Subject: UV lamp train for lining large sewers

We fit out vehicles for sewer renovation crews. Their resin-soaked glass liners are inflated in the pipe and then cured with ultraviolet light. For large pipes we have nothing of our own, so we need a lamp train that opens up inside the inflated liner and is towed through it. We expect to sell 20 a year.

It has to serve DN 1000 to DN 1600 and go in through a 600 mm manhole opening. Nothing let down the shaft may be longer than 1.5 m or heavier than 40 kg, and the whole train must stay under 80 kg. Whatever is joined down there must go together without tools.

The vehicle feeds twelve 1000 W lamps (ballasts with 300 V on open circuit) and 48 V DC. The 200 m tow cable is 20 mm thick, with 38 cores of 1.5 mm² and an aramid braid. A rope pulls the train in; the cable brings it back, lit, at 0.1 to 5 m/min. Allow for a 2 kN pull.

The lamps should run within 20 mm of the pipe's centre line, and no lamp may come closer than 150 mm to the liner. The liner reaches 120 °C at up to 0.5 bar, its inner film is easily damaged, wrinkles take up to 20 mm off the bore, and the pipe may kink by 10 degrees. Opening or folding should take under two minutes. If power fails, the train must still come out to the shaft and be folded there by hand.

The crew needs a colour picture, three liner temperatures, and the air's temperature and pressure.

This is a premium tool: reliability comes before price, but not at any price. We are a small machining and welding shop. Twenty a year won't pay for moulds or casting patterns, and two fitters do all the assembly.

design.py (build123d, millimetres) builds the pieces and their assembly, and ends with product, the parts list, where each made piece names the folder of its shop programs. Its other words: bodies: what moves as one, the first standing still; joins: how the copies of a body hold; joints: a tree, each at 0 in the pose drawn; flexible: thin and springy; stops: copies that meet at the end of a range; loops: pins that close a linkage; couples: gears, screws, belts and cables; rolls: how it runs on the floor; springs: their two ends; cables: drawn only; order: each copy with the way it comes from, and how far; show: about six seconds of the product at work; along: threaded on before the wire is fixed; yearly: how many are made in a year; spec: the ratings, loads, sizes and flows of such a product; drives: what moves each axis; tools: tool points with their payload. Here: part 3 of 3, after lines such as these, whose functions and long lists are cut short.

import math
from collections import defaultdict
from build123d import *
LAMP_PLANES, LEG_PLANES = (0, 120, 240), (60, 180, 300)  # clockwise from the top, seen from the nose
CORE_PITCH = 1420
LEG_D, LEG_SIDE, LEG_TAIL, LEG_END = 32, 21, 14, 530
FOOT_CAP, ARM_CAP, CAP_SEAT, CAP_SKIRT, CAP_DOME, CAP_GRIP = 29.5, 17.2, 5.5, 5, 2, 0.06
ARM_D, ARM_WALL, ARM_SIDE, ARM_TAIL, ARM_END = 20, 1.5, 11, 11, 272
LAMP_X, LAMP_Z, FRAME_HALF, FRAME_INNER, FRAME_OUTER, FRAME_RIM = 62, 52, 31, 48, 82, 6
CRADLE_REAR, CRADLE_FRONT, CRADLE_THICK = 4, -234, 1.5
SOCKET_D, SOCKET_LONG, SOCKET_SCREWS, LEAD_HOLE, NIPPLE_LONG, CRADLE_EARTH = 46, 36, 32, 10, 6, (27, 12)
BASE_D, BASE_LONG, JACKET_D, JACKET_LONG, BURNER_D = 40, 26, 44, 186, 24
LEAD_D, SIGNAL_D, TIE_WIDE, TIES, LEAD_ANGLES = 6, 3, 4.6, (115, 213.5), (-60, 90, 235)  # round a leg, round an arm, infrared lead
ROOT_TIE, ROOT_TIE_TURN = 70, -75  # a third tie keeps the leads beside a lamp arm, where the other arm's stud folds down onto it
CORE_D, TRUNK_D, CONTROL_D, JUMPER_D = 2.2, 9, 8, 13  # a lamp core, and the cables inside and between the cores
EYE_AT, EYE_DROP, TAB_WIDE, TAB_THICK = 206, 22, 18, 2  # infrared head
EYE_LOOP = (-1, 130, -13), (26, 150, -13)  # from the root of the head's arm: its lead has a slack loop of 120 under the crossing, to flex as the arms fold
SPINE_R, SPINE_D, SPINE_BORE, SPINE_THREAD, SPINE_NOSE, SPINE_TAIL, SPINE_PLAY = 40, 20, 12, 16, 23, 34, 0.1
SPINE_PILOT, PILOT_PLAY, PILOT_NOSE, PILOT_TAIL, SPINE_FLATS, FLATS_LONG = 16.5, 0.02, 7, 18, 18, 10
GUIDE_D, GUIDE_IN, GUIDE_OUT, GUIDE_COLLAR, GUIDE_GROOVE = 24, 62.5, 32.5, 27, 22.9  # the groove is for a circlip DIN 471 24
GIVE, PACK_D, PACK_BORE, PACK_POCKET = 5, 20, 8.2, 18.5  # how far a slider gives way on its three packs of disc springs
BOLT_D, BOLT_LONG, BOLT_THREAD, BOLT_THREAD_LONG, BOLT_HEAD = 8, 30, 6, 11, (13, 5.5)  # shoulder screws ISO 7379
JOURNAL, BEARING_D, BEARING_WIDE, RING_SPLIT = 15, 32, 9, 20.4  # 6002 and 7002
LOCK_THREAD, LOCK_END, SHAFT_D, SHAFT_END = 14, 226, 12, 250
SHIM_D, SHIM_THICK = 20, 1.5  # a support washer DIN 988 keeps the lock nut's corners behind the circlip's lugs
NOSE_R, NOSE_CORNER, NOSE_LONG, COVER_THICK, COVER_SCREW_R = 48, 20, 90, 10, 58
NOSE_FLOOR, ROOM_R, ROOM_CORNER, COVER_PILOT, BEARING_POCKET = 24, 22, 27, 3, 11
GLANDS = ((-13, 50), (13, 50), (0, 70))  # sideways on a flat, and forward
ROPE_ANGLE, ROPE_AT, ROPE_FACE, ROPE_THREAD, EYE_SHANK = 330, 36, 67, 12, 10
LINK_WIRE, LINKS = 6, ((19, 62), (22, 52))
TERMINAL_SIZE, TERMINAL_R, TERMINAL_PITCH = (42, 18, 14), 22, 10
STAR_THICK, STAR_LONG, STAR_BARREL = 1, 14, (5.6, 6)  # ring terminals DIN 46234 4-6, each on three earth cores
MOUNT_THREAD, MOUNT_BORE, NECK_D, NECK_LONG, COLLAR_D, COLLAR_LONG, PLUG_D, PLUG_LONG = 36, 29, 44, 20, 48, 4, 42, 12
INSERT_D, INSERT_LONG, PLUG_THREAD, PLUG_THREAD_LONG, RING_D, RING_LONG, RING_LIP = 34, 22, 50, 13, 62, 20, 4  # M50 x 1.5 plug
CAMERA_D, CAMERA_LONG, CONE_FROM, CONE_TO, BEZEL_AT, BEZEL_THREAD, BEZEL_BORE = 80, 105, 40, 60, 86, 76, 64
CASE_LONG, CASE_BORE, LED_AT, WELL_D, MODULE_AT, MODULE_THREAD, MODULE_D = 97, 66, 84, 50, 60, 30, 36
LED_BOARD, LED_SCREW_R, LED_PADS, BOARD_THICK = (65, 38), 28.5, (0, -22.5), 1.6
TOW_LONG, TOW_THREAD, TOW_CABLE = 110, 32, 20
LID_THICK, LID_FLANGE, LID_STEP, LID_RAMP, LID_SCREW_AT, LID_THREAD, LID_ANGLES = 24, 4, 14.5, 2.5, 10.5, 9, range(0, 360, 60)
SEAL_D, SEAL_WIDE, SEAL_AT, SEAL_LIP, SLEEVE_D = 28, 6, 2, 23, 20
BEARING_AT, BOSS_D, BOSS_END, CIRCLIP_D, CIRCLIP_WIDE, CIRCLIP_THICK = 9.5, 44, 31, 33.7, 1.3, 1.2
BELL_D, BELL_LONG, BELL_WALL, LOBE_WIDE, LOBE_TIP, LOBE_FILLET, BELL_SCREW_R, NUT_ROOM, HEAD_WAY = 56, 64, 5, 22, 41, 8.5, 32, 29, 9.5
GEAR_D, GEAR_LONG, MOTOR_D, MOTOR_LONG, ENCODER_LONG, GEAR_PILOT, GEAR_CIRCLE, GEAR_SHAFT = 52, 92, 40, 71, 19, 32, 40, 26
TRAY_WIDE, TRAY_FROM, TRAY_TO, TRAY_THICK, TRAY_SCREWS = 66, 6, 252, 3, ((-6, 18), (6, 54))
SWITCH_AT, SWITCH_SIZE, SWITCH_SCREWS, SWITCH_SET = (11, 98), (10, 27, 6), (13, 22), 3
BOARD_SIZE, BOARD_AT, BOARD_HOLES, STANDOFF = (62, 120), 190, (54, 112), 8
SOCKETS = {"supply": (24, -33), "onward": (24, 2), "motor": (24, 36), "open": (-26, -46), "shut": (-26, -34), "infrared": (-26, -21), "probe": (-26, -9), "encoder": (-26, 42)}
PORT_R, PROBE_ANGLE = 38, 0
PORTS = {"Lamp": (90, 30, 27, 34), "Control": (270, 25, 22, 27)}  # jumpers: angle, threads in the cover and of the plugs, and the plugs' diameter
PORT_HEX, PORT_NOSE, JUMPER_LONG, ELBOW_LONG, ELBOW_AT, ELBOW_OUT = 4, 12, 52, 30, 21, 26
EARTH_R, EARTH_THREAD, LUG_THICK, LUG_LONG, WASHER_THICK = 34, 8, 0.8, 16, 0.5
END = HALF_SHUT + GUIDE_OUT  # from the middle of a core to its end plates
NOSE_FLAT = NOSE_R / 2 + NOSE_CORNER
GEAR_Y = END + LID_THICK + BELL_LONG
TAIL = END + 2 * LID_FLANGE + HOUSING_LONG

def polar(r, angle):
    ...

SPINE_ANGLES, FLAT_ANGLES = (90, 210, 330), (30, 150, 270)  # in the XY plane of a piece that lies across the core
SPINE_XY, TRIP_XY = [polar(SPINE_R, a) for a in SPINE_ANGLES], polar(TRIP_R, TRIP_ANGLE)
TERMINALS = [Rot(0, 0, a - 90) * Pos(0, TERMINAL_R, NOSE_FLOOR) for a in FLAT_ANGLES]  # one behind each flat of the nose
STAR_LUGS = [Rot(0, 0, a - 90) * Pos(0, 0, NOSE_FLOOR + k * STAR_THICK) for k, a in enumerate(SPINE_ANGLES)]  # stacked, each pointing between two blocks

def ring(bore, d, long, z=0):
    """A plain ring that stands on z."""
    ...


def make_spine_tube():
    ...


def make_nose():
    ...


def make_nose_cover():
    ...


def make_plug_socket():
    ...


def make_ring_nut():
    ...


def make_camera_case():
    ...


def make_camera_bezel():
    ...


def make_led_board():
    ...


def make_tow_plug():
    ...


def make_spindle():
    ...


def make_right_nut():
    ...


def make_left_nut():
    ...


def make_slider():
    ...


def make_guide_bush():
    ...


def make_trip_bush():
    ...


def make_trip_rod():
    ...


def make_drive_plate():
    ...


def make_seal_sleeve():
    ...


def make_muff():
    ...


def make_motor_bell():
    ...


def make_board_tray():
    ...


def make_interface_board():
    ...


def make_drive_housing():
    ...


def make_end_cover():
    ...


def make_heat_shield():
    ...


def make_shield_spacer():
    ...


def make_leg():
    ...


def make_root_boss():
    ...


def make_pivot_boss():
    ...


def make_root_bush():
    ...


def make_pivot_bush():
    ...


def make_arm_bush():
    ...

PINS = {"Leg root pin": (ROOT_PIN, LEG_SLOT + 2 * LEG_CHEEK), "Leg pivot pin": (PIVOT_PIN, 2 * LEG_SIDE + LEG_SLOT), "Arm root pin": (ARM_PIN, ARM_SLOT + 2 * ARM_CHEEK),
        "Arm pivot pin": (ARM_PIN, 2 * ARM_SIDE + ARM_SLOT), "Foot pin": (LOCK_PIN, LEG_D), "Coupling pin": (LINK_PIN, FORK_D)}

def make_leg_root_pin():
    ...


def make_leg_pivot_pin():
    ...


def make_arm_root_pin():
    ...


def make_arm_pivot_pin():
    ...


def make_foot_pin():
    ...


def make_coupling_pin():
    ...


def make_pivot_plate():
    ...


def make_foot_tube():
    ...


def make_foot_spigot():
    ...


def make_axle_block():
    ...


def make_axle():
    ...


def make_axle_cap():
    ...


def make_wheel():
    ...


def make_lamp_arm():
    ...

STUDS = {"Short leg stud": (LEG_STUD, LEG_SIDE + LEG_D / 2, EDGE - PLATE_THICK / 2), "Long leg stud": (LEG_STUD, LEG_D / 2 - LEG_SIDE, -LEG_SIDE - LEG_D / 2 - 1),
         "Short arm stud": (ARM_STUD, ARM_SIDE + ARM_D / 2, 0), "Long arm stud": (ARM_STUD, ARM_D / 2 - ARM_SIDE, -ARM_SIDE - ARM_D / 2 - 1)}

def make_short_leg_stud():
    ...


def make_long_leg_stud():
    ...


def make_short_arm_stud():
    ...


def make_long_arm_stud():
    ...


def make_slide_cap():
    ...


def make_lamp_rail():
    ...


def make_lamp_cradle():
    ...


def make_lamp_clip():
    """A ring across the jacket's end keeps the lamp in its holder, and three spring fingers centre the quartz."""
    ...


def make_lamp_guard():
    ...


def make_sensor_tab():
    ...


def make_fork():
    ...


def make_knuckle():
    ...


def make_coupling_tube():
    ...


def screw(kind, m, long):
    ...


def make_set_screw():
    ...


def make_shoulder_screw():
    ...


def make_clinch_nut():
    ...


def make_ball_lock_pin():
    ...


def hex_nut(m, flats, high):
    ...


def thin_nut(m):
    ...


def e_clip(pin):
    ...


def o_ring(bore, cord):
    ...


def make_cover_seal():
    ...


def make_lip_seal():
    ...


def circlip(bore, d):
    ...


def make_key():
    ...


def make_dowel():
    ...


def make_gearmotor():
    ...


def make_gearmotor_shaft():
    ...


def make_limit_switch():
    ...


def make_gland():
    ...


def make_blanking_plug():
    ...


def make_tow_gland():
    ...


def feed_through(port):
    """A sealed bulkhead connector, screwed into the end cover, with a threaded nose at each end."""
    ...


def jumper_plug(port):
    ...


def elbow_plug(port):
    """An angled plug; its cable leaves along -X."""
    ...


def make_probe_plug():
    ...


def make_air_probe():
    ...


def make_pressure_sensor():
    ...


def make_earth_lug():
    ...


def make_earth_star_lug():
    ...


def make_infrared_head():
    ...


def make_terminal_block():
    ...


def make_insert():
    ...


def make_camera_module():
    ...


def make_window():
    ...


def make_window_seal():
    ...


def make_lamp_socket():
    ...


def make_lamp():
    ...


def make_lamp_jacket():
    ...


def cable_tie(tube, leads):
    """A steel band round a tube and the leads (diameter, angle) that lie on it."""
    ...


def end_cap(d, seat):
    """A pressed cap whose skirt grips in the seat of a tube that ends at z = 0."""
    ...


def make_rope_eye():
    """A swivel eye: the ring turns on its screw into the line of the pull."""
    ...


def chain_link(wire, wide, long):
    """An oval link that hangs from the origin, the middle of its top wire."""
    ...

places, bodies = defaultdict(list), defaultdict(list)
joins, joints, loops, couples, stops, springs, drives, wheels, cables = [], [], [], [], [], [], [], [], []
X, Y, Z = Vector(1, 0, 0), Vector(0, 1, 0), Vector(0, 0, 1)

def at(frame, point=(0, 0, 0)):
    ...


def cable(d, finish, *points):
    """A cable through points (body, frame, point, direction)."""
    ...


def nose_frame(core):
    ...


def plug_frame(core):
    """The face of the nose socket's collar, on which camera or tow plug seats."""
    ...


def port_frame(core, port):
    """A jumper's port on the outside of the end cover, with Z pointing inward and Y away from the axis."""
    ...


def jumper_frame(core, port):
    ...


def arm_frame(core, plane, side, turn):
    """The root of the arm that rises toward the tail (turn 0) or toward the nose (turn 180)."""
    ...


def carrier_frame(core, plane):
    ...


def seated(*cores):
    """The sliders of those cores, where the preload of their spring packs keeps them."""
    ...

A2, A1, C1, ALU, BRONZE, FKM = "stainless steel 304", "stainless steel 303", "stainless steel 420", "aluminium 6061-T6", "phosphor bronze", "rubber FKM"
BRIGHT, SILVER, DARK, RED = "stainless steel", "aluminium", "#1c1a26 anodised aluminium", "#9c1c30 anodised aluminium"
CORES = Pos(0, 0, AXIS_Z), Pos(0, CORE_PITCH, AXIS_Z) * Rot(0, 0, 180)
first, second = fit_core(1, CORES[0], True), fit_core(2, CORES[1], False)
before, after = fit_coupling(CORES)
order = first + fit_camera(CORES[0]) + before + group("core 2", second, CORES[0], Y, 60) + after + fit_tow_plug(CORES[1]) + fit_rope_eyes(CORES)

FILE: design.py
# Electrics. Ballasts, supply, stop button, safety relay and insulation monitor stay in the vehicle; the stop button drops ballasts, drum and 48 V.
# At every connector the side toward the supply has shrouded sockets. The tow cable's 38 cores: 24 lamps, 6 supply, 2 bus, 2 video, 1 screen, 2 pilot, 1 earth.
#   Lamp circuits  12 ballasts, 135 V 8.5 A each, 300 V on open circuit. The lamps have a starting electrode and strike from 240 V, as ANSI H34 burners do,
#                  so there is no igniter and no pulse on the 600 V wiring. Core 2: tow plug, terminal blocks, lamp leads. Core 1: tow plug, lamp trunks,
#                  lamp jumper, lamp trunks, terminal blocks, lamp leads. All are PTFE cores of 1.5 mm2, 2.2 across: a lamp lead has three in 6,
#                  each of a core's two trunks has six, an earth and a thin pilot core in 9 (bore 12), and the jumper has both trunks' cores in 13
#   Pilot loop     24 V, 10 mA from the safety relay: out by one lamp trunk, back by the other, closed in the nose of core 1. Its contacts are short,
#                  so the ballasts and the 48 V drop before the tow plug or a lamp jumper parts
#   48 V, 6.5 A    fixed supply, three cores each way (1.8 ohms in 200 m): tow plug, control trunk, sockets "supply" and "onward" of core 2, control jumper,
#                  board of core 1. The motors start in turn: 8 A peak, which leaves 33 V. Each board has a 5 A slow fuse, a 51 V suppressor and parts for 72 V or more
#   Spread motor   3.2 A, limited to 4.8 A: a bridge of four 100 V MOSFETs with a 10 milliohm shunt and its amplifier (gain 50), socket "motor"; the spindle locks itself, so there is no brake.
#                  By the encoder the nuts stop 1 % under the bore from DN 1300, and 3, 2 and 1 mm past the wheels' touch in DN 1000, 1100 and 1200.
#                  A stroke warms the sealed motor by 5 K. The current limit falls as the legs open. Without power a 22 mm spanner on the spindle's hexagon turns it and the gearhead back
#   5 V, 0.2 A     converter on each board: controller, encoder (socket "encoder"), and an RS485 transceiver for 15 V of ground shift (8 A in the return gives 7.2)
#   12 V, 0.45 A   second converter on each board, proof against shorts: limit switches, sensors and camera
#   Limit switches 12 V, sockets "open" and "shut"; the trip rod moves with the rear nut, and each is set in its slot to switch just before the hard stop
#   Sensors        4-20 mA from 12 V behind a 0.2 A resettable fuse, each input with a 2 W burden, a series resistor and a clamp: three infrared heads
#                  (their leads pass a spine tube to socket "infrared"), air probe or pressure sensor (socket "probe"). The pressure is read absolute, because
#                  no open air reaches the sealed housing; the control desk takes off what it read before the liner was inflated
#   Camera         12 V, 0.3 A from pins 3 and 4 of socket "supply" in core 1, by its control trunk and nose insert to the module, and from that to the LED board.
#                  Its balanced video pair passes both boards from "supply" to "onward". A control trunk has two cores of 1 mm2 and seven signal cores in 8
#   Earth          tow plug, trunks and jumper, to a screw of its own in each nose and end cover, and by the lamp leads' third core in each cradle.
#                  A nose's screw is the star point: its three lugs take the cores of the six lamp leads, and three from the insert and the trunks.
#                  The inserts' earth contacts make first, and spring against bare seats in tow plug, plug sockets and camera
def wire_lamps(n, core, eyes):
    """Each lead loops from the nose to its arm, follows it, and loops again to the lamp."""
    frame, lamps_y, eyes_y, tip = f"core {n}", -END - GLANDS[0][1], -END - GLANDS[2][1], NOSE_FLAT + 22

    def beside(arm, d, angle):
        """A lead through a lamp arm's root tie, and half way round to its angle at the next."""
        (x0, z0), (x1, z1) = (polar((ARM_D + d) / 2, angle + share * ROOT_TIE_TURN) for share in (1, 0.5))
        dx, dz = polar(0.5, angle + ROOT_TIE_TURN / 2 + 90)
        return (*arm, (x0, ROOT_TIE, z0), Y), (*arm, (x1, (ROOT_TIE + TIES[0]) / 2, z1), (dx, 1, dz))

    for plane in LEG_PLANES:
        flat, arm_plane = core * Rot(0, plane, 0), plane - 60
        leg, arm = (f"rear leg {n}/{plane}", arm_frame(core, plane, LEG_SIDE, 0)), (f"rear arm {n}/{arm_plane}", arm_frame(core, arm_plane, ARM_SIDE, 0))
        outer, inner = ((f"lamp {n}/{p}", carrier_frame(core, p)) for p in (plane, arm_plane))
        socket = [((LAMP_X, CRADLE_REAR + NIPPLE_LONG, LAMP_Z), -Y), ((LAMP_X, CRADLE_REAR - CRADLE_THICK, LAMP_Z), -Y)]
        start = {side: [(frame, flat, (side, lamps_y, r), Z) for r in (NOSE_FLAT - 8, tip)] for side, _ in GLANDS[:2]}
        x, z = polar((LEG_D + LEAD_D) / 2, LEAD_ANGLES[0])
        cable(LEAD_D, "white plastic", *start[GLANDS[1][0]], (frame, flat, (55, -215, 135), (1, 0.7, 0)), (f"front slider {n}", flat, (88, -140, 92), (-0.1, 1, -0.4)),
              *[(*leg, (x, along, z), Y) for along in TIES], (*outer, (56, 18, -14), (0.7, 0.6, 0.3)), (*outer, (94, 52, 24), (-0.2, -0.2, 1)), *[(*outer, *p) for p in socket])
        x, z = polar((ARM_D + LEAD_D) / 2, LEAD_ANGLES[1])
        cable(LEAD_D, "white plastic", *start[GLANDS[0][0]], (frame, flat, (-55, -220, 135), (-1, 0.6, 0)), (f"front slider {n}", flat, (-92, -140, 80), (0, 1, -0.4)),
              *beside(arm, LEAD_D, LEAD_ANGLES[1]), *[(*arm, (x, along, z), Y) for along in TIES],
              (*inner, (-10, 8, 34), (-0.2, 1, 0.5)), (*inner, (25, 56, 42), (1, 0.1, 0.3)), *[(*inner, *p) for p in socket])
        for carrier in (outer, inner):
            cable(1.8, "#9cc020 plastic", (*carrier, (LAMP_X, CRADLE_REAR + 9, LAMP_Z - LEAD_D / 2), -Z), (*carrier, (LAMP_X + 13, CRADLE_REAR + 6, LAMP_Z - 17), X),
                  (*carrier, (LAMP_X + CRADLE_EARTH[0], CRADLE_REAR + 2, LAMP_Z + CRADLE_EARTH[1] - LUG_LONG), Z))
        if eyes:
            x, z = polar((ARM_D + SIGNAL_D) / 2, LEAD_ANGLES[2])
            head_arm = f"front arm {n}/{arm_plane}", arm_frame(core, arm_plane, ARM_SIDE, 180)
            cable(SIGNAL_D, "white plastic", *[(frame, flat, (0, eyes_y, r), Z) for r in (NOSE_FLAT - 8, tip)], (frame, flat, (-42, -232, 100), (-0.7, 1, -0.2)),
                  (f"front slider {n}", flat, (-92, -150, 55), (0, 1, -0.2)), *beside(arm, SIGNAL_D, LEAD_ANGLES[2]), (*arm, (x, TIES[0], z), Y),
                  (*head_arm, EYE_LOOP[0], (1, -0.2, 0.3)), (*head_arm, EYE_LOOP[1], (0, 1, -0.2)), (*head_arm, (0, EYE_AT - 20, -EYE_DROP), Y))


def wire_nose(n, core, leading):
    """Single cores inside the nose, where the sheaths end."""
    frame, nose = f"core {n}", nose_frame(core)
    insert, top = NOSE_LONG + COVER_THICK + NECK_LONG + COLLAR_LONG + PLUG_LONG - INSERT_LONG, TERMINAL_SIZE[2]
    for block, a, trunk in zip(TERMINALS, FLAT_ANGLES, (90, 210, 210)):
        source = (frame, nose, (*polar(SPINE_R, trunk), NOSE_FLOOR + 24), Z) if leading else (frame, nose, (*polar(9, a), insert), -Z)
        cable(5.5, "white plastic", source, (frame, nose, (*polar(12, a), 68), (*polar(leading, trunk + 180), -0.3)), (frame, nose * block, (0, -4.5, top), -Z))
        for side, z in GLANDS[:2]:
            for step in (0.5, 1.5):
                cable(CORE_D, "white plastic", (frame, nose * block, (side, NOSE_FLAT - 8 - TERMINAL_R, z - NOSE_FLOOR), -Y),
                      (frame, nose * block, (math.copysign(step * TERMINAL_PITCH, side), 4.5, top), -Z))
    for lug, a in zip(STAR_LUGS, SPINE_ANGLES):  # each lug takes the earth cores of the two nearest lamp leads, and one from the insert or from a trunk that ends here
        gap, barrel = nose * Rot(0, 0, a - 90), nose * lug * Pos(0, STAR_LONG, STAR_BARREL[0] / 2)
        to_trunk = [((0, 31, NOSE_FLOOR + 33), Y), ((0, SPINE_R, NOSE_FLOOR + 24), -Z)]
        to_insert = [((0, 0.6 * CORE_D, z), Z) for z in (NOSE_LONG - 20, insert)]
        cable(CORE_D, "#9cc020 plastic", (frame, barrel, (0, 0, -1), Y), (frame, barrel, (0, 8, 7), Z),
              *[(frame, gap, *point) for point in [((0, STAR_LONG + 8, NOSE_FLOOR + 24), Z), *(to_trunk if leading and a in SPINE_ANGLES[:2] else to_insert)]])
        for side, z in GLANDS[:2]:
            hand = math.copysign(1, side)
            cable(CORE_D, "#9cc020 plastic", (frame, barrel, (-hand * CORE_D / 2, 0, 1), Y), (frame, barrel, (-hand * CORE_D / 2, 7, 8), Z),
                  (frame, gap, (-hand * 9, 21, z), (-hand, 0.1, 0.1)), (frame, gap * Rot(0, 0, hand * 60), (side, NOSE_FLAT - 8, z), Y))


def wire_spine(n, core, leading):
    """Trunks through the spine tubes, and the leads in the drive housing. What goes to the end cover lies in a coil behind the motor,
    so that the cover comes out by 120 and is unplugged in the open."""
    frame, nose = f"core {n}", nose_frame(core)
    insert, cover, top = NOSE_LONG + COVER_THICK + NECK_LONG + COLLAR_LONG + PLUG_LONG - INSERT_LONG, TAIL - LID_THICK, STANDOFF - TRAY_THICK + BOARD_THICK - LOBE_TIP

    def run(*points):
        return [(frame, core, point, direction) for point, direction in points]

    def socket(name, direction=-Z):
        return (frame, core, (SOCKETS[name][0], END + LID_THICK + BOARD_AT + SOCKETS[name][1], top + 8), direction)

    def trunk(angle, from_insert, r=SPINE_R):
        start = [(frame, nose, (*polar(7, angle), z), -Z) for z in (insert, NOSE_LONG - COVER_PILOT)] if from_insert else []
        return start + [(frame, nose, (*polar(r, angle), z), -Z) for z in (NOSE_FLOOR + (4 if from_insert else 24), -2 * END - SPINE_TAIL)]

    def coil(r, *turns):
        """Points (angle, distance from the cover) on a coil that winds toward the cover as the angle falls."""
        return run(*[((polar(r, a)[0], cover - back, polar(r, a)[1]), (polar(1, a - 90)[0], 0.2, polar(1, a - 90)[1])) for a, back in turns])

    def elbow(port, side=0):
        return (frame, port_frame(core, port), (-ELBOW_OUT, side, LID_THICK + 1 + ELBOW_AT), X)

    cable(TRUNK_D, "white plastic", *trunk(90, not leading), *run(((0, cover - 125, 44), Y)), *coil(48, (30, 64), (-45, 48), (-110, 40), (-180, 28)), elbow("Lamp", 4.6))
    cable(TRUNK_D, "white plastic", *trunk(210, not leading), *run(((-42, 300, -10), (0, 1, 0.3)), ((-36, cover - 130, 16), (0.1, 1, 0.1))),
          *coil(38, (100, 66), (20, 54), (-60, 46), (-130, 38), (-185, 26)), elbow("Lamp", -4.6))
    cable(CONTROL_D, "grey plastic", *trunk(330, True, SPINE_R + 1.5), *run(((40, 290, -8), (0, 1, 0.4)), ((36, 342, 14), (-0.2, 1, 0))), socket("supply"))
    cable(CONTROL_D, "grey plastic", socket("onward", Z), *run(((32, 432, 6), (0, 1, 0.3))), *coil(27, (-40, 54), (-130, 48), (-220, 42), (-310, 36), (-360, 28)), elbow("Control"))
    for k, a in enumerate(FLAT_ANGLES * leading):  # the infrared leads lie beside the control trunk in its spine tube
        x, y, _ = (Rot(0, 0, 330) * Pos(SPINE_R, 0) * Pos(*polar((SPINE_BORE - SIGNAL_D) / 2 - 0.2, 135 + 45 * k))).position
        cable(SIGNAL_D, "white plastic", (frame, nose, (*polar(NOSE_FLAT - 8, a), GLANDS[2][1]), (*polar(-1, a), 0)), *[(frame, nose, (x, y, z), -Z) for z in (NOSE_FLOOR + 18, -2 * END - SPINE_TAIL)],
              *run(((34 + 3 * k, 296, 0), (0, 0.7, 1)), ((0, 326 + 4 * k, 32), (-1, 0.5, 0)), ((-30 - 3 * k, 368, 4), (0, 0.5, -1))), socket("infrared"))
    motor = GEAR_Y + GEAR_LONG + MOTOR_LONG
    cable(4, "red plastic", *run(((MOTOR_D / 2, motor - 30, -2), X), ((44, motor - 16, -6), (0.1, 1, 0)), ((34, motor, -10), (-0.8, 0, -0.5))), socket("motor"))
    cable(3, "black plastic", *run(((1.5 - MOTOR_D / 2, motor + 12, 0), -X), ((-31, motor + 8, -10), -Z)), socket("encoder"))
    side, under = -TRIP_XY[0] - SWITCH_SIZE[0] / 2, SWITCH_SIZE[2] / 2 - LOBE_TIP
    first, last = (END + LID_THICK + y + SWITCH_SIZE[1] - 5 for y in SWITCH_AT)
    cable(2.5, "black plastic", *run(((side, first, under), (-1, 0.6, 0.2)), ((-31, 290, -31), Y), ((-29, 345, -14), (0, 1, 0.1))), socket("open"))
    cable(2.5, "black plastic", *run(((side, last, under), (-1, 0.3, 0.4)), ((-40, 345, -20), (-0.1, 0.5, 1)), ((-34, 362, -8), (0.8, 0.6, 0))), socket("shut"))
    cable(3, "black plastic", *run(((PORT_R, cover - 27, 0), -Y), ((30, cover - 38, 34), (-0.6, 0.3, 1)), ((0, cover - 40, 44), (-1, -0.5, 0)), ((-44, cover - 60, 12), (-0.2, -0.5, -1)),
                                   ((-46, cover - 100, -10), -Y), ((-36, cover - 132, -6), (1, -0.4, 0))), socket("probe"))
    cable(CORE_D, "#9cc020 plastic", *run(((LUG_LONG - EARTH_R, cover - 2, 0), X), ((-12, cover - 8, 12), Z), ((-8, cover - 18, PORT_R - 13), (0.3, -0.3, 1))))


for n, core in enumerate(CORES, 1):
    wire_lamps(n, core, n == 1)
    wire_nose(n, core, n == 1)
    wire_spine(n, core, n == 1)
camera, tow = (plug_frame(core) for core in CORES)
cable(4, "black plastic", *[("core 1", camera, (0, 0, z), Z) for z in (PLUG_LONG + INSERT_LONG, MODULE_AT - 10)])
cable(1.5, "red plastic", ("core 1", camera, (0, -MODULE_D / 2, MODULE_AT + 10), (0, -1, 1)), ("core 1", camera, (*LED_PADS, LED_AT), Z))
for port, d, sag in (("Lamp", JUMPER_D, 120), ("Control", CONTROL_D, -120)):
    cable(d, "black rubber", ("core 1", jumper_frame(CORES[0], port), (0, 0, JUMPER_LONG), Z), ("bar", CORES[0], (0, CORE_PITCH / 2, sag), Y), ("core 2", jumper_frame(CORES[1], port), (0, 0, JUMPER_LONG), -Z))
cable(TOW_CABLE, "black rubber", *[("core 2", tow, (0, 0, z), Z) for z in (PLUG_LONG + INSERT_LONG, TOW_LONG + 70)])

if __name__ == "__main__":
    def copies(piece, shape):
        return [place * shape for place in places[piece]]

    assembly = Compound(children=[
        *copies("Nose", make_nose()),  # Nose
        *copies("Spine tube", make_spine_tube()),  # Spine tube
        *copies("Spindle", make_spindle()),  # Spindle
        *copies("Nose bearing inner ring", ring(JOURNAL, RING_SPLIT, BEARING_WIDE)),  # Nose bearing inner ring

        *copies("Nose bearing outer ring", ring(RING_SPLIT + 0.1, BEARING_D, BEARING_WIDE)),  # Nose bearing outer ring
        *copies("Slider", make_slider()),  # Slider
        *copies("Left nut", make_left_nut()),  # Left nut
        *copies("Guide bush", make_guide_bush()),  # Guide bush
        *copies("Guide circlip", circlip(GUIDE_GROOVE, GUIDE_GROOVE + 5.6)),  # Guide circlip
        *copies("Spring pack", ring(PACK_BORE, PACK_D, PACK_POCKET + GIVE)),  # Spring pack
        *copies("Shoulder screw", make_shoulder_screw()),  # Shoulder screw
        *copies("Right nut", make_right_nut()),  # Right nut
        *copies("Drive plate", make_drive_plate()),  # Drive plate
        *copies("Lip seal", make_lip_seal()),  # Lip seal
        *copies("Trip rod seal", o_ring(5.5, 2.5)),  # Trip rod seal
        *copies("Trip bush", make_trip_bush()),  # Trip bush
        *copies("Housing seal", o_ring(110, 2.5)),  # Housing seal
        *copies("Seal sleeve", make_seal_sleeve()),  # Seal sleeve
        *copies("Spine nut", thin_nut(SPINE_THREAD)),  # Spine nut
        *copies("Thrust bearing inner ring", ring(JOURNAL, RING_SPLIT, BEARING_WIDE)),  # Thrust bearing inner ring
        *copies("Thrust bearing outer ring", ring(RING_SPLIT + 0.1, BEARING_D, BEARING_WIDE)),  # Thrust bearing outer ring
        *copies("Circlip", circlip(SEAL_D, CIRCLIP_D)),  # Circlip
        *copies("Support washer", ring(LOCK_THREAD, SHIM_D, SHIM_THICK)),  # Support washer
        *copies("Lock nut", thin_nut(LOCK_THREAD)),  # Lock nut
        *copies("Trip rod", make_trip_rod()),  # Trip rod
        *copies("Key", make_key()),  # Key
        *copies("Muff", make_muff()),  # Muff
        *copies("Set screw", make_set_screw()),  # Set screw
        *copies("Motor bell", make_motor_bell()),  # Motor bell
        *copies("Gearmotor", make_gearmotor()),  # Gearmotor
        *copies("Gearmotor shaft", make_gearmotor_shaft()),  # Gearmotor shaft
        *copies("Cap screw M5x12", screw("cap", 5, 12)),  # Cap screw M5x12
        *copies("Cap screw M5x75", screw("cap", 5, 75)),  # Cap screw M5x75
        *copies("Board tray", make_board_tray()),  # Board tray
        *copies("Standoff", ring(3, 4.2, STANDOFF)),  # Standoff
        *copies("Limit switch", make_limit_switch()),  # Limit switch
        *copies("Button screw M3x6", screw("button", 3, 6)),  # Button screw M3x6
        *copies("Interface board", make_interface_board()),  # Interface board
        *copies("Button screw M4x8", screw("button", 4, 8)),  # Button screw M4x8
        *copies("End cover", make_end_cover()),  # End cover
        *copies("Dowel", make_dowel()),  # Dowel
        *copies("Drive housing", make_drive_housing()),  # Drive housing
        *copies("Lamp inlet", feed_through("Lamp")),  # Lamp inlet
        *copies("Lamp outlet", feed_through("Lamp")),  # Lamp outlet
        *copies("Control inlet", feed_through("Control")),  # Control inlet
        *copies("Control outlet", feed_through("Control")),  # Control outlet
        *copies("Lamp elbow with pins", elbow_plug("Lamp")),  # Lamp elbow with pins
        *copies("Lamp elbow with sockets", elbow_plug("Lamp")),  # Lamp elbow with sockets
        *copies("Control elbow with pins", elbow_plug("Control")),  # Control elbow with pins
        *copies("Control elbow with sockets", elbow_plug("Control")),  # Control elbow with sockets
        *copies("Probe plug", make_probe_plug()),  # Probe plug
        *copies("Air probe", make_air_probe()),  # Air probe
        *copies("Fork", make_fork()),  # Fork
        *copies("Bonded seal", ring(10.7, 18, 1.5)),  # Bonded seal
        *copies("Cap screw M10x35", screw("cap", 10, 35)),  # Cap screw M10x35
        *copies("Earth lug", make_earth_lug()),  # Earth lug
        *copies("Toothed washer", ring(4.3, 8, WASHER_THICK)),  # Toothed washer
        *copies("Earth screw", screw("cap", 4, 8)),  # Earth screw
        *copies("Heat shield", make_heat_shield()),  # Heat shield
        *copies("Shield spacer", make_shield_spacer()),  # Shield spacer
        *copies("Button screw M5x16", screw("button", 5, 16)),  # Button screw M5x16
        *copies("Terminal block", make_terminal_block()),  # Terminal block
        *copies("Cap screw M3x20", screw("cap", 3, 20)),  # Cap screw M3x20
        *copies("Earth star lug", make_earth_star_lug()),  # Earth star lug
        *copies("Cap screw M4x10", screw("cap", 4, 10)),  # Cap screw M4x10
        *copies("Gland", make_gland()),  # Gland
        *copies("Cover seal", make_cover_seal()),  # Cover seal
        *copies("Plug socket", make_plug_socket()),  # Plug socket
        *copies("Socket insert", make_insert()),  # Socket insert
        *copies("Plug seal", o_ring(38.5, 2)),  # Plug seal
        *copies("Ring nut", make_ring_nut()),  # Ring nut
        *copies("Nose cover", make_nose_cover()),  # Nose cover
        *copies("Cap screw M5x20", screw("cap", 5, 20)),  # Cap screw M5x20
        *copies("Leg", make_leg()),  # Leg
        *copies("Short leg stud", make_short_leg_stud()),  # Short leg stud
        *copies("Root boss", make_root_boss()),  # Root boss
        *copies("Pivot boss", make_pivot_boss()),  # Pivot boss
        *copies("Root bush", make_root_bush()),  # Root bush
        *copies("Pivot bush", make_pivot_bush()),  # Pivot bush
        *copies("Pivot plate", make_pivot_plate()),  # Pivot plate
        *copies("Clip 8", e_clip(10)),  # Clip 8
        *copies("Leg root pin", make_leg_root_pin()),  # Leg root pin
        *copies("Foot tube", make_foot_tube()),  # Foot tube
        *copies("Foot spigot", make_foot_spigot()),  # Foot spigot
        *copies("Axle block", make_axle_block()),  # Axle block
        *copies("Axle", make_axle()),  # Axle
        *copies("Foot cap", end_cap(LEG_D, FOOT_CAP)),  # Foot cap
        *copies("Wheel", make_wheel()),  # Wheel
        *copies("Axle cap", make_axle_cap()),  # Axle cap
        *copies("Button screw M6x12", screw("button", 6, 12)),  # Button screw M6x12
        *copies("Clip 5", e_clip(6)),  # Clip 5
        *copies("Foot pin", make_foot_pin()),  # Foot pin
        *copies("Long leg stud", make_long_leg_stud()),  # Long leg stud
        *copies("Clip 12", e_clip(14)),  # Clip 12
        *copies("Leg pivot pin", make_leg_pivot_pin()),  # Leg pivot pin
        *copies("Lamp rail", make_lamp_rail()),  # Lamp rail
        *copies("Lamp cradle", make_lamp_cradle()),  # Lamp cradle
        *copies("Lamp guard", make_lamp_guard()),  # Lamp guard
        *copies("Lamp socket", make_lamp_socket()),  # Lamp socket
        *copies("UV lamp", make_lamp()),  # UV lamp
        *copies("Lamp jacket", make_lamp_jacket()),  # Lamp jacket
        *copies("Lamp clip", make_lamp_clip()),  # Lamp clip
        *copies("Clinch nut", make_clinch_nut()),  # Clinch nut
        *copies("Earth nut", hex_nut(4, 7, 3.2)),  # Earth nut
        *copies("Slide cap", make_slide_cap()),  # Slide cap
        *copies("Button screw M5x14", screw("button", 5, 14)),  # Button screw M5x14
        *copies("Leg tie", cable_tie(LEG_D, [(LEAD_D, LEAD_ANGLES[0])])),  # Leg tie
        *copies("Lamp arm", make_lamp_arm()),  # Lamp arm
        *copies("Short arm stud", make_short_arm_stud()),  # Short arm stud
        *copies("Arm bush", make_arm_bush()),  # Arm bush
        *copies("Arm cap", end_cap(ARM_D, ARM_CAP)),  # Arm cap
        *copies("Clip 6", e_clip(8)),  # Clip 6
        *copies("Arm root pin", make_arm_root_pin()),  # Arm root pin
        *copies("Long arm stud", make_long_arm_stud()),  # Long arm stud
        *copies("Sensor tab", make_sensor_tab()),  # Sensor tab
        *copies("Infrared head", make_infrared_head()),  # Infrared head
        *copies("Sensor nut", thin_nut(12)),  # Sensor nut
        *copies("Arm pivot pin", make_arm_pivot_pin()),  # Arm pivot pin
        *copies("Arm tie", cable_tie(ARM_D, [(LEAD_D, LEAD_ANGLES[1]), (SIGNAL_D, LEAD_ANGLES[2])])),  # Arm tie
        *copies("Pressure sensor", make_pressure_sensor()),  # Pressure sensor
        *copies("Blanking plug", make_blanking_plug()),  # Blanking plug
        *copies("Coupling tube", make_coupling_tube()),  # Coupling tube
        *copies("Knuckle", make_knuckle()),  # Knuckle
        *copies("Coupling pin", make_coupling_pin()),  # Coupling pin
        *copies("Ball-lock pin", make_ball_lock_pin()),  # Ball-lock pin
        *copies("Lamp plug with pins", jumper_plug("Lamp")),  # Lamp plug with pins
        *copies("Lamp plug with sockets", jumper_plug("Lamp")),  # Lamp plug with sockets
        *copies("Control plug with pins", jumper_plug("Control")),  # Control plug with pins
        *copies("Control plug with sockets", jumper_plug("Control")),  # Control plug with sockets
        *copies("Camera case", make_camera_case()),  # Camera case
        *copies("Pin insert", make_insert()),  # Pin insert
        *copies("Camera module", make_camera_module()),  # Camera module
        *copies("LED board", make_led_board()),  # LED board
        *copies("Cap screw M2.5x6", screw("cap", 2.5, 6)),  # Cap screw M2.5x6
        *copies("Window", make_window()),  # Window
        *copies("Window seal", make_window_seal()),  # Window seal
        *copies("Camera bezel", make_camera_bezel()),  # Camera bezel
        *copies("Tow plug", make_tow_plug()),  # Tow plug
        *copies("Tow gland", make_tow_gland()),  # Tow gland
        *copies("Bridle eye", make_rope_eye()),  # Bridle eye
        *copies("Bridle link", chain_link(LINK_WIRE, *LINKS[0])),  # Bridle link
        *copies("Bridle end link", chain_link(LINK_WIRE, *LINKS[1])),  # Bridle end link
        *copies("Rope eye", make_rope_eye()),  # Rope eye
    ])


def made(piece, material, finish, *threads):
    entry = {"folder": piece.lower().replace(" ", "_"), "material": material, "finish": finish}
    return {piece: entry | {"threads": list(threads)} if threads else entry}


def thread(male, d, pitch, z0, z1, x=0, y=0):
    return {"male": male, "d": d, "pitch": pitch, "from": [x, y, z0], "to": [x, y, z1]}


def bought(name, material, finish, grams, *threads):
    entry = {"bought": name, "material": material, "finish": finish, "grams": grams}
    return entry | {"threads": list(threads)} if threads else entry


def connectors(port, grams):
    """The feed-throughs and plugs of one jumper. An outlet has sockets outside and pins inside, an inlet the reverse."""
    _, m, nose, _ = PORTS[port]
    noses = thread(True, nose, 1, PORT_HEX + 1 + PORT_NOSE, PORT_HEX), thread(True, nose, 1, -LID_THICK - 1 - PORT_NOSE, -LID_THICK)
    entries = {f"{port} {kind}": bought(f"bulkhead feed-through with O-ring, keyed, {outside} outside, {POLES[port]}", ALU, "nickel", grams, thread(True, m, 1.5, 0, -LID_THICK), *noses)
               for kind, outside in (("inlet", "pins"), ("outlet", "sockets"))}
    return entries | {f"{port} {kind} with {contacts}": bought(f"{shape} cable plug with coupling ring, keyed, {contacts}, {POLES[port]}", ALU, "nickel", grams, thread(False, nose, 1, 0, PORT_NOSE))
                      for kind, shape in (("plug", "straight"), ("elbow", "angled")) for contacts in ("pins", "sockets")}


def standard(name):
    return {"bought": name, "material": "stainless steel 304", "finish": BRIGHT}


GEARMOTOR = "DC gear motor 48 V 150 W, 52 mm planetary 230:1 for 30 N m (45 peak), with encoder"
UV_LAMP = "UV lamp 1000 W 135 V, medium-pressure mercury with starting electrode (strikes at 240 V), G22 base, in a quartz jacket"
WINDOW = "borosilicate sight glass 72x4 in a silicone rim seal"
BRIDLE = "rope bridle, 3 kN: swivel eye bolt M8x10 with a long link and an end link"
POLES = {"Lamp": "16-pole, shell size 20, 600 V 13 A", "Control": "7-pole, 150 V 10 A"}
THRUST = "angular contact ball bearing 7002, 15x32x9"

product = {
    "name": "UV liner curing train, two expanding six-lamp cores, DN 1000 to 1600",
    "yearly": 20,
    "pieces": {
        **made("Spine tube", C1, BRIGHT, thread(True, SPINE_THREAD, 1, -SPINE_NOSE, -PILOT_NOSE - 2)),
        **made("Nose", ALU, DARK, *[thread(False, SPINE_THREAD, 1, PILOT_NOSE + 1, NOSE_FLOOR, x, y) for x, y in SPINE_XY]),
        **made("Nose cover", ALU, DARK, thread(False, MOUNT_THREAD, 1.5, COVER_THICK, -COVER_PILOT)),
        **made("Plug socket", ALU, DARK, thread(True, MOUNT_THREAD, 1.5, -COVER_THICK - COVER_PILOT, -3)),
        **made("Ring nut", ALU, DARK, thread(False, PLUG_THREAD, 1.5, RING_LONG, RING_LIP + 4)),
        **made("Camera case", ALU, DARK, thread(True, PLUG_THREAD, 1.5, 0, PLUG_THREAD_LONG), thread(True, BEZEL_THREAD, 1, CASE_LONG, BEZEL_AT + 2)),
        **made("Camera bezel", ALU, "#3c3a4c anodised aluminium", thread(False, BEZEL_THREAD, 1, BEZEL_AT, CASE_LONG)),
        **made("LED board", "FR4", "black plastic"),
        **made("Tow plug", ALU, RED, thread(True, PLUG_THREAD, 1.5, 0, PLUG_THREAD_LONG)),
        **made("Spindle", C1, BRIGHT), **made("Right nut", BRONZE, BRONZE), **made("Left nut", BRONZE, BRONZE),
        **made("Slider", ALU, SILVER),
        **made("Guide bush", BRONZE, BRONZE), **made("Trip bush", BRONZE, BRONZE),
        **made("Trip rod", A1, BRIGHT),
        **made("Drive plate", ALU, SILVER), **made("Seal sleeve", A1, BRIGHT), **made("Muff", "steel C45", "blackened steel"), **made("Motor bell", ALU, SILVER),
        **made("Board tray", "aluminium 5052-H32", SILVER), **made("Interface board", "FR4", "green plastic"),
        **made("Drive housing", ALU, SILVER), **made("End cover", ALU, SILVER), **made("Heat shield", A2, BRIGHT), **made("Shield spacer", A2, BRIGHT),
        **made("Leg", A2, BRIGHT), **made("Root boss", A2, BRIGHT), **made("Pivot boss", A2, BRIGHT),
        **made("Root bush", BRONZE, BRONZE), **made("Pivot bush", BRONZE, BRONZE), **made("Arm bush", BRONZE, BRONZE),
        **{name: entry for pin in PINS for name, entry in made(pin, C1 if pin.startswith(("Leg", "Coupling")) else A1, BRIGHT).items()},
        **made("Pivot plate", ALU, RED), **made("Foot tube", A2, BRIGHT), **made("Foot spigot", A2, BRIGHT), **made("Axle block", ALU, SILVER),
        **made("Axle", A1, BRIGHT), **made("Axle cap", A1, BRIGHT), **made("Wheel", "PA6-GF30", "#eadfd6 plastic"),
        **made("Lamp arm", A2, BRIGHT), **{name: entry for post in STUDS for name, entry in made(post, A2, BRIGHT).items()}, **made("Slide cap", BRONZE, BRONZE),
        **made("Lamp rail", A2, BRIGHT), **made("Lamp cradle", A2, BRIGHT), **made("Lamp guard", A2, BRIGHT), **made("Sensor tab", A2, BRIGHT),
        "Lamp clip": made("Lamp clip", "stainless spring steel 301", BRIGHT)["Lamp clip"] | {"flexible": True},
        **made("Fork", A2, BRIGHT), **made("Knuckle", BRONZE, BRONZE), **made("Coupling tube", A2, BRIGHT),

        **{piece: standard(("ISO4762 " if piece.startswith("Cap") else "ISO7380 ") + piece.split()[-1]) for piece in places if " screw M" in piece},
        **{piece: standard("DIN6799 " + piece.split()[-1]) for piece in places if piece.startswith("Clip")},
        "Earth screw": standard("ISO4762 M4x8"), "Earth nut": standard("ISO4032 M4"), "Set screw": standard("ISO4026 M4x6"), "Dowel": standard("ISO2338 6x16"), "Standoff": standard("STANDOFF M3x8"),
        "Spine nut": standard("ISO4035 M16x1"), "Lock nut": standard("ISO4035 M14x1"), "Sensor nut": standard("ISO4035 M12x1"), "Gland": standard("GLAND M12"),
        "Clinch nut": standard("CLINCH M3") | {"material": C1},  # the hardened kind, made for stainless sheet
        "Shoulder screw": bought("shoulder screw ISO 7379 8x30, M6", A2, BRIGHT, 19, thread(True, BOLT_THREAD, 1, -BOLT_LONG, -BOLT_LONG - BOLT_THREAD_LONG)),
        "Spring pack": bought("compression spring pack: 18 disc springs DIN 2093 20x8.2x0.9 in series, free length 26.1, 400 N at 23.5, 990 N at 18.5", "stainless spring steel 301", BRIGHT, 33),
        "Ball-lock pin": bought("ball-lock pin 10x36 with push button and lanyard", A2, BRIGHT, 55),
        "Nose bearing inner ring": standard("BEARING 6002"), "Nose bearing outer ring": standard("BEARING 6002"),
        "Thrust bearing inner ring": bought(THRUST, "bearing steel 100Cr6", "steel", 10), "Thrust bearing outer ring": bought(THRUST, "bearing steel 100Cr6", "steel", 20),
        "Housing seal": bought("ORING 110x2.5", FKM, "black rubber", 4), "Trip rod seal": bought("ORING 5.5x2.5", FKM, "black rubber", 0.3), "Plug seal": bought("ORING 38.5x2", FKM, "black rubber", 0.8),
        "Cover seal": bought("O-ring FKM, 94 bore, 2 cord", FKM, "black rubber", 2), "Lip seal": bought("shaft seal FKM 20x28x6", FKM, "black rubber", 5),
        "Bonded seal": bought("bonded seal washer M10", A2, BRIGHT, 2), "Circlip": bought("circlip DIN 472 32x1.2", "stainless spring steel 301", BRIGHT, 2),
        "Guide circlip": bought("circlip DIN 471 24x1.2", "stainless spring steel 301", BRIGHT, 1.5),
        "Support washer": bought("support washer DIN 988 S 14x20x1.5", "spring steel", "steel", 1.9),
        "Key": bought("parallel key DIN 6885 A 4x4x20", "steel C45", "steel", 2.4),
        "Gearmotor": bought(GEARMOTOR, "steel", "black paint", 1380, *[thread(False, 5, 0.8, 0, 10, *polar(GEAR_CIRCLE / 2, a)) for a in range(45, 360, 90)]),
        "Gearmotor shaft": bought(GEARMOTOR, "steel", "steel", 50),
        "Limit switch": bought("inductive limit switch 10-30 V, flat, 27x10x6, two M3 threads", "brass C360", "nickel", 8, *[thread(False, 3, 0.5, 0, 4.5, 0, y) for y in SWITCH_SCREWS]),
        "Blanking plug": bought("blanking plug M12x1.5 with O-ring", A2, BRIGHT, 9, thread(True, 12, 1.5, 0, -6)),
        "Tow gland": bought("cable gland M32x1.5 with strain clamp for the aramid braid", A2, BRIGHT, 190, thread(True, TOW_THREAD, 1.5, 0, -12)),
        **connectors("Lamp", 55), **connectors("Control", 35),
        "Probe plug": bought("sensor cable plug M8, keyed, 3 sockets", "PA6-GF30", "black plastic", 8, thread(False, 8, 1, 0, 7)),
        "Socket insert": bought("connector insert, keyed, 38 shrouded sockets, 600 V 12 A, with earth spring", "PPS-GF40", "black plastic", 45),
        "Pin insert": bought("connector insert, keyed, 38 pins, 600 V 12 A, with earth spring", "PPS-GF40", "black plastic", 45),
        "Terminal block": bought("ceramic terminal block, 4-way, 10 mm pitch, 600 V 16 A", "ceramic", "white ceramic", 28),
        "Toothed washer": bought("toothed lock washer DIN 6798 A M4", "stainless spring steel 301", BRIGHT, 0.2),
        "Foot cap": bought("domed end cap for tube 32x1.5", A2, BRIGHT, 10), "Arm cap": bought("domed end cap for tube 20x1.5", A2, BRIGHT, 4),
        "Earth lug": bought("earth ring terminal M4, 1.5 mm2", "copper", "tin", 1), "Earth star lug": bought("earth ring terminal M4, 4 to 6 mm2", "copper", "tin", 1.4),
        "Air probe": bought("air temperature sensor Pt100, 4-20 mA, M12x1.5 with O-ring", A2, BRIGHT, 35, thread(True, 12, 1.5, 0, -LID_THICK), thread(True, 8, 1, -LID_THICK - 8, -LID_THICK)),
        "Pressure sensor": bought("absolute pressure sensor 0-2 bar, 4-20 mA, M12x1.5 with O-ring", A2, BRIGHT, 45, thread(True, 12, 1.5, 0, -LID_THICK), thread(True, 8, 1, -LID_THICK - 8, -LID_THICK)),
        "Infrared head": bought("infrared temperature sensor, 4-20 mA, M12x1", A2, "blackened steel", 25, thread(True, 12, 1, 0, -20)),
        "Camera module": bought("colour camera module 12 V 2 W with lens, M30x1", ALU, "black paint", 70, thread(True, MODULE_THREAD, 1, 0, -10)),
        "Window": bought(WINDOW, "glass", "clear", 36), "Window seal": bought(WINDOW, "silicone", "black rubber", 3),
        "Lamp socket": bought("ceramic lamp holder G22, 1000 V 20 A, with cord grip and M4 inserts", "ceramic", "#e6dcc0 ceramic", 120, *[thread(False, 4, 0.7, 0, 9, x * SOCKET_SCREWS / 2) for x in (-1, 1)]),
        "UV lamp": bought(UV_LAMP, "glass", "white", 110), "Lamp jacket": bought(UV_LAMP, "glass", "clear", 105),
        "Leg tie": bought("coated stainless cable tie 4.6x150", A2, BRIGHT, 1.5) | {"flexible": True}, "Arm tie": bought("coated stainless cable tie 4.6x100", A2, BRIGHT, 1) | {"flexible": True},
        "Rope eye": bought("swivel eye bolt M8x10, 3 kN in any direction", A2, BRIGHT, 65, thread(True, 8, 1.25, 0, -EYE_SHANK)),
        "Bridle eye": bought(BRIDLE, A2, BRIGHT, 65, thread(True, 8, 1.25, 0, -EYE_SHANK)), "Bridle link": bought(BRIDLE, A2, BRIGHT, 34), "Bridle end link": bought(BRIDLE, A2, BRIGHT, 30),
    },
    "bodies": dict(bodies), "joins": joins, "joints": joints, "loops": loops, "couples": couples, "stops": stops, "springs": springs, "drives": drives,
    "tools": [{"on": f"UV lamp-{k}", "at": at(place, (0, 0, JACKET_LONG / 2)), "payload_kg": 0} for k, place in enumerate(places["UV lamp"], 1)],  # a carrier bears only its lamp
    "rolls": {"along": [0, 1, 0], "wheels": wheels},
    "cables": cables,
    "order": order,
    "show": [{"move": {"spread 1": -5175, "spread 2": -5175, **seated(1, 2)}, "seconds": 2}, {"move": {"spread 1": 0, "spread 2": 0, **seated(1, 2)}, "seconds": 2},
             {"light": True, "seconds": 0.5}, {"move": {"roll": 500, **seated(1, 2)}, "seconds": 2, "steady": True}],
    "spec": {"grams": 63000},  # two cores of 30 kg, and an estimate of 3 kg for camera, coupling and tow plug
}
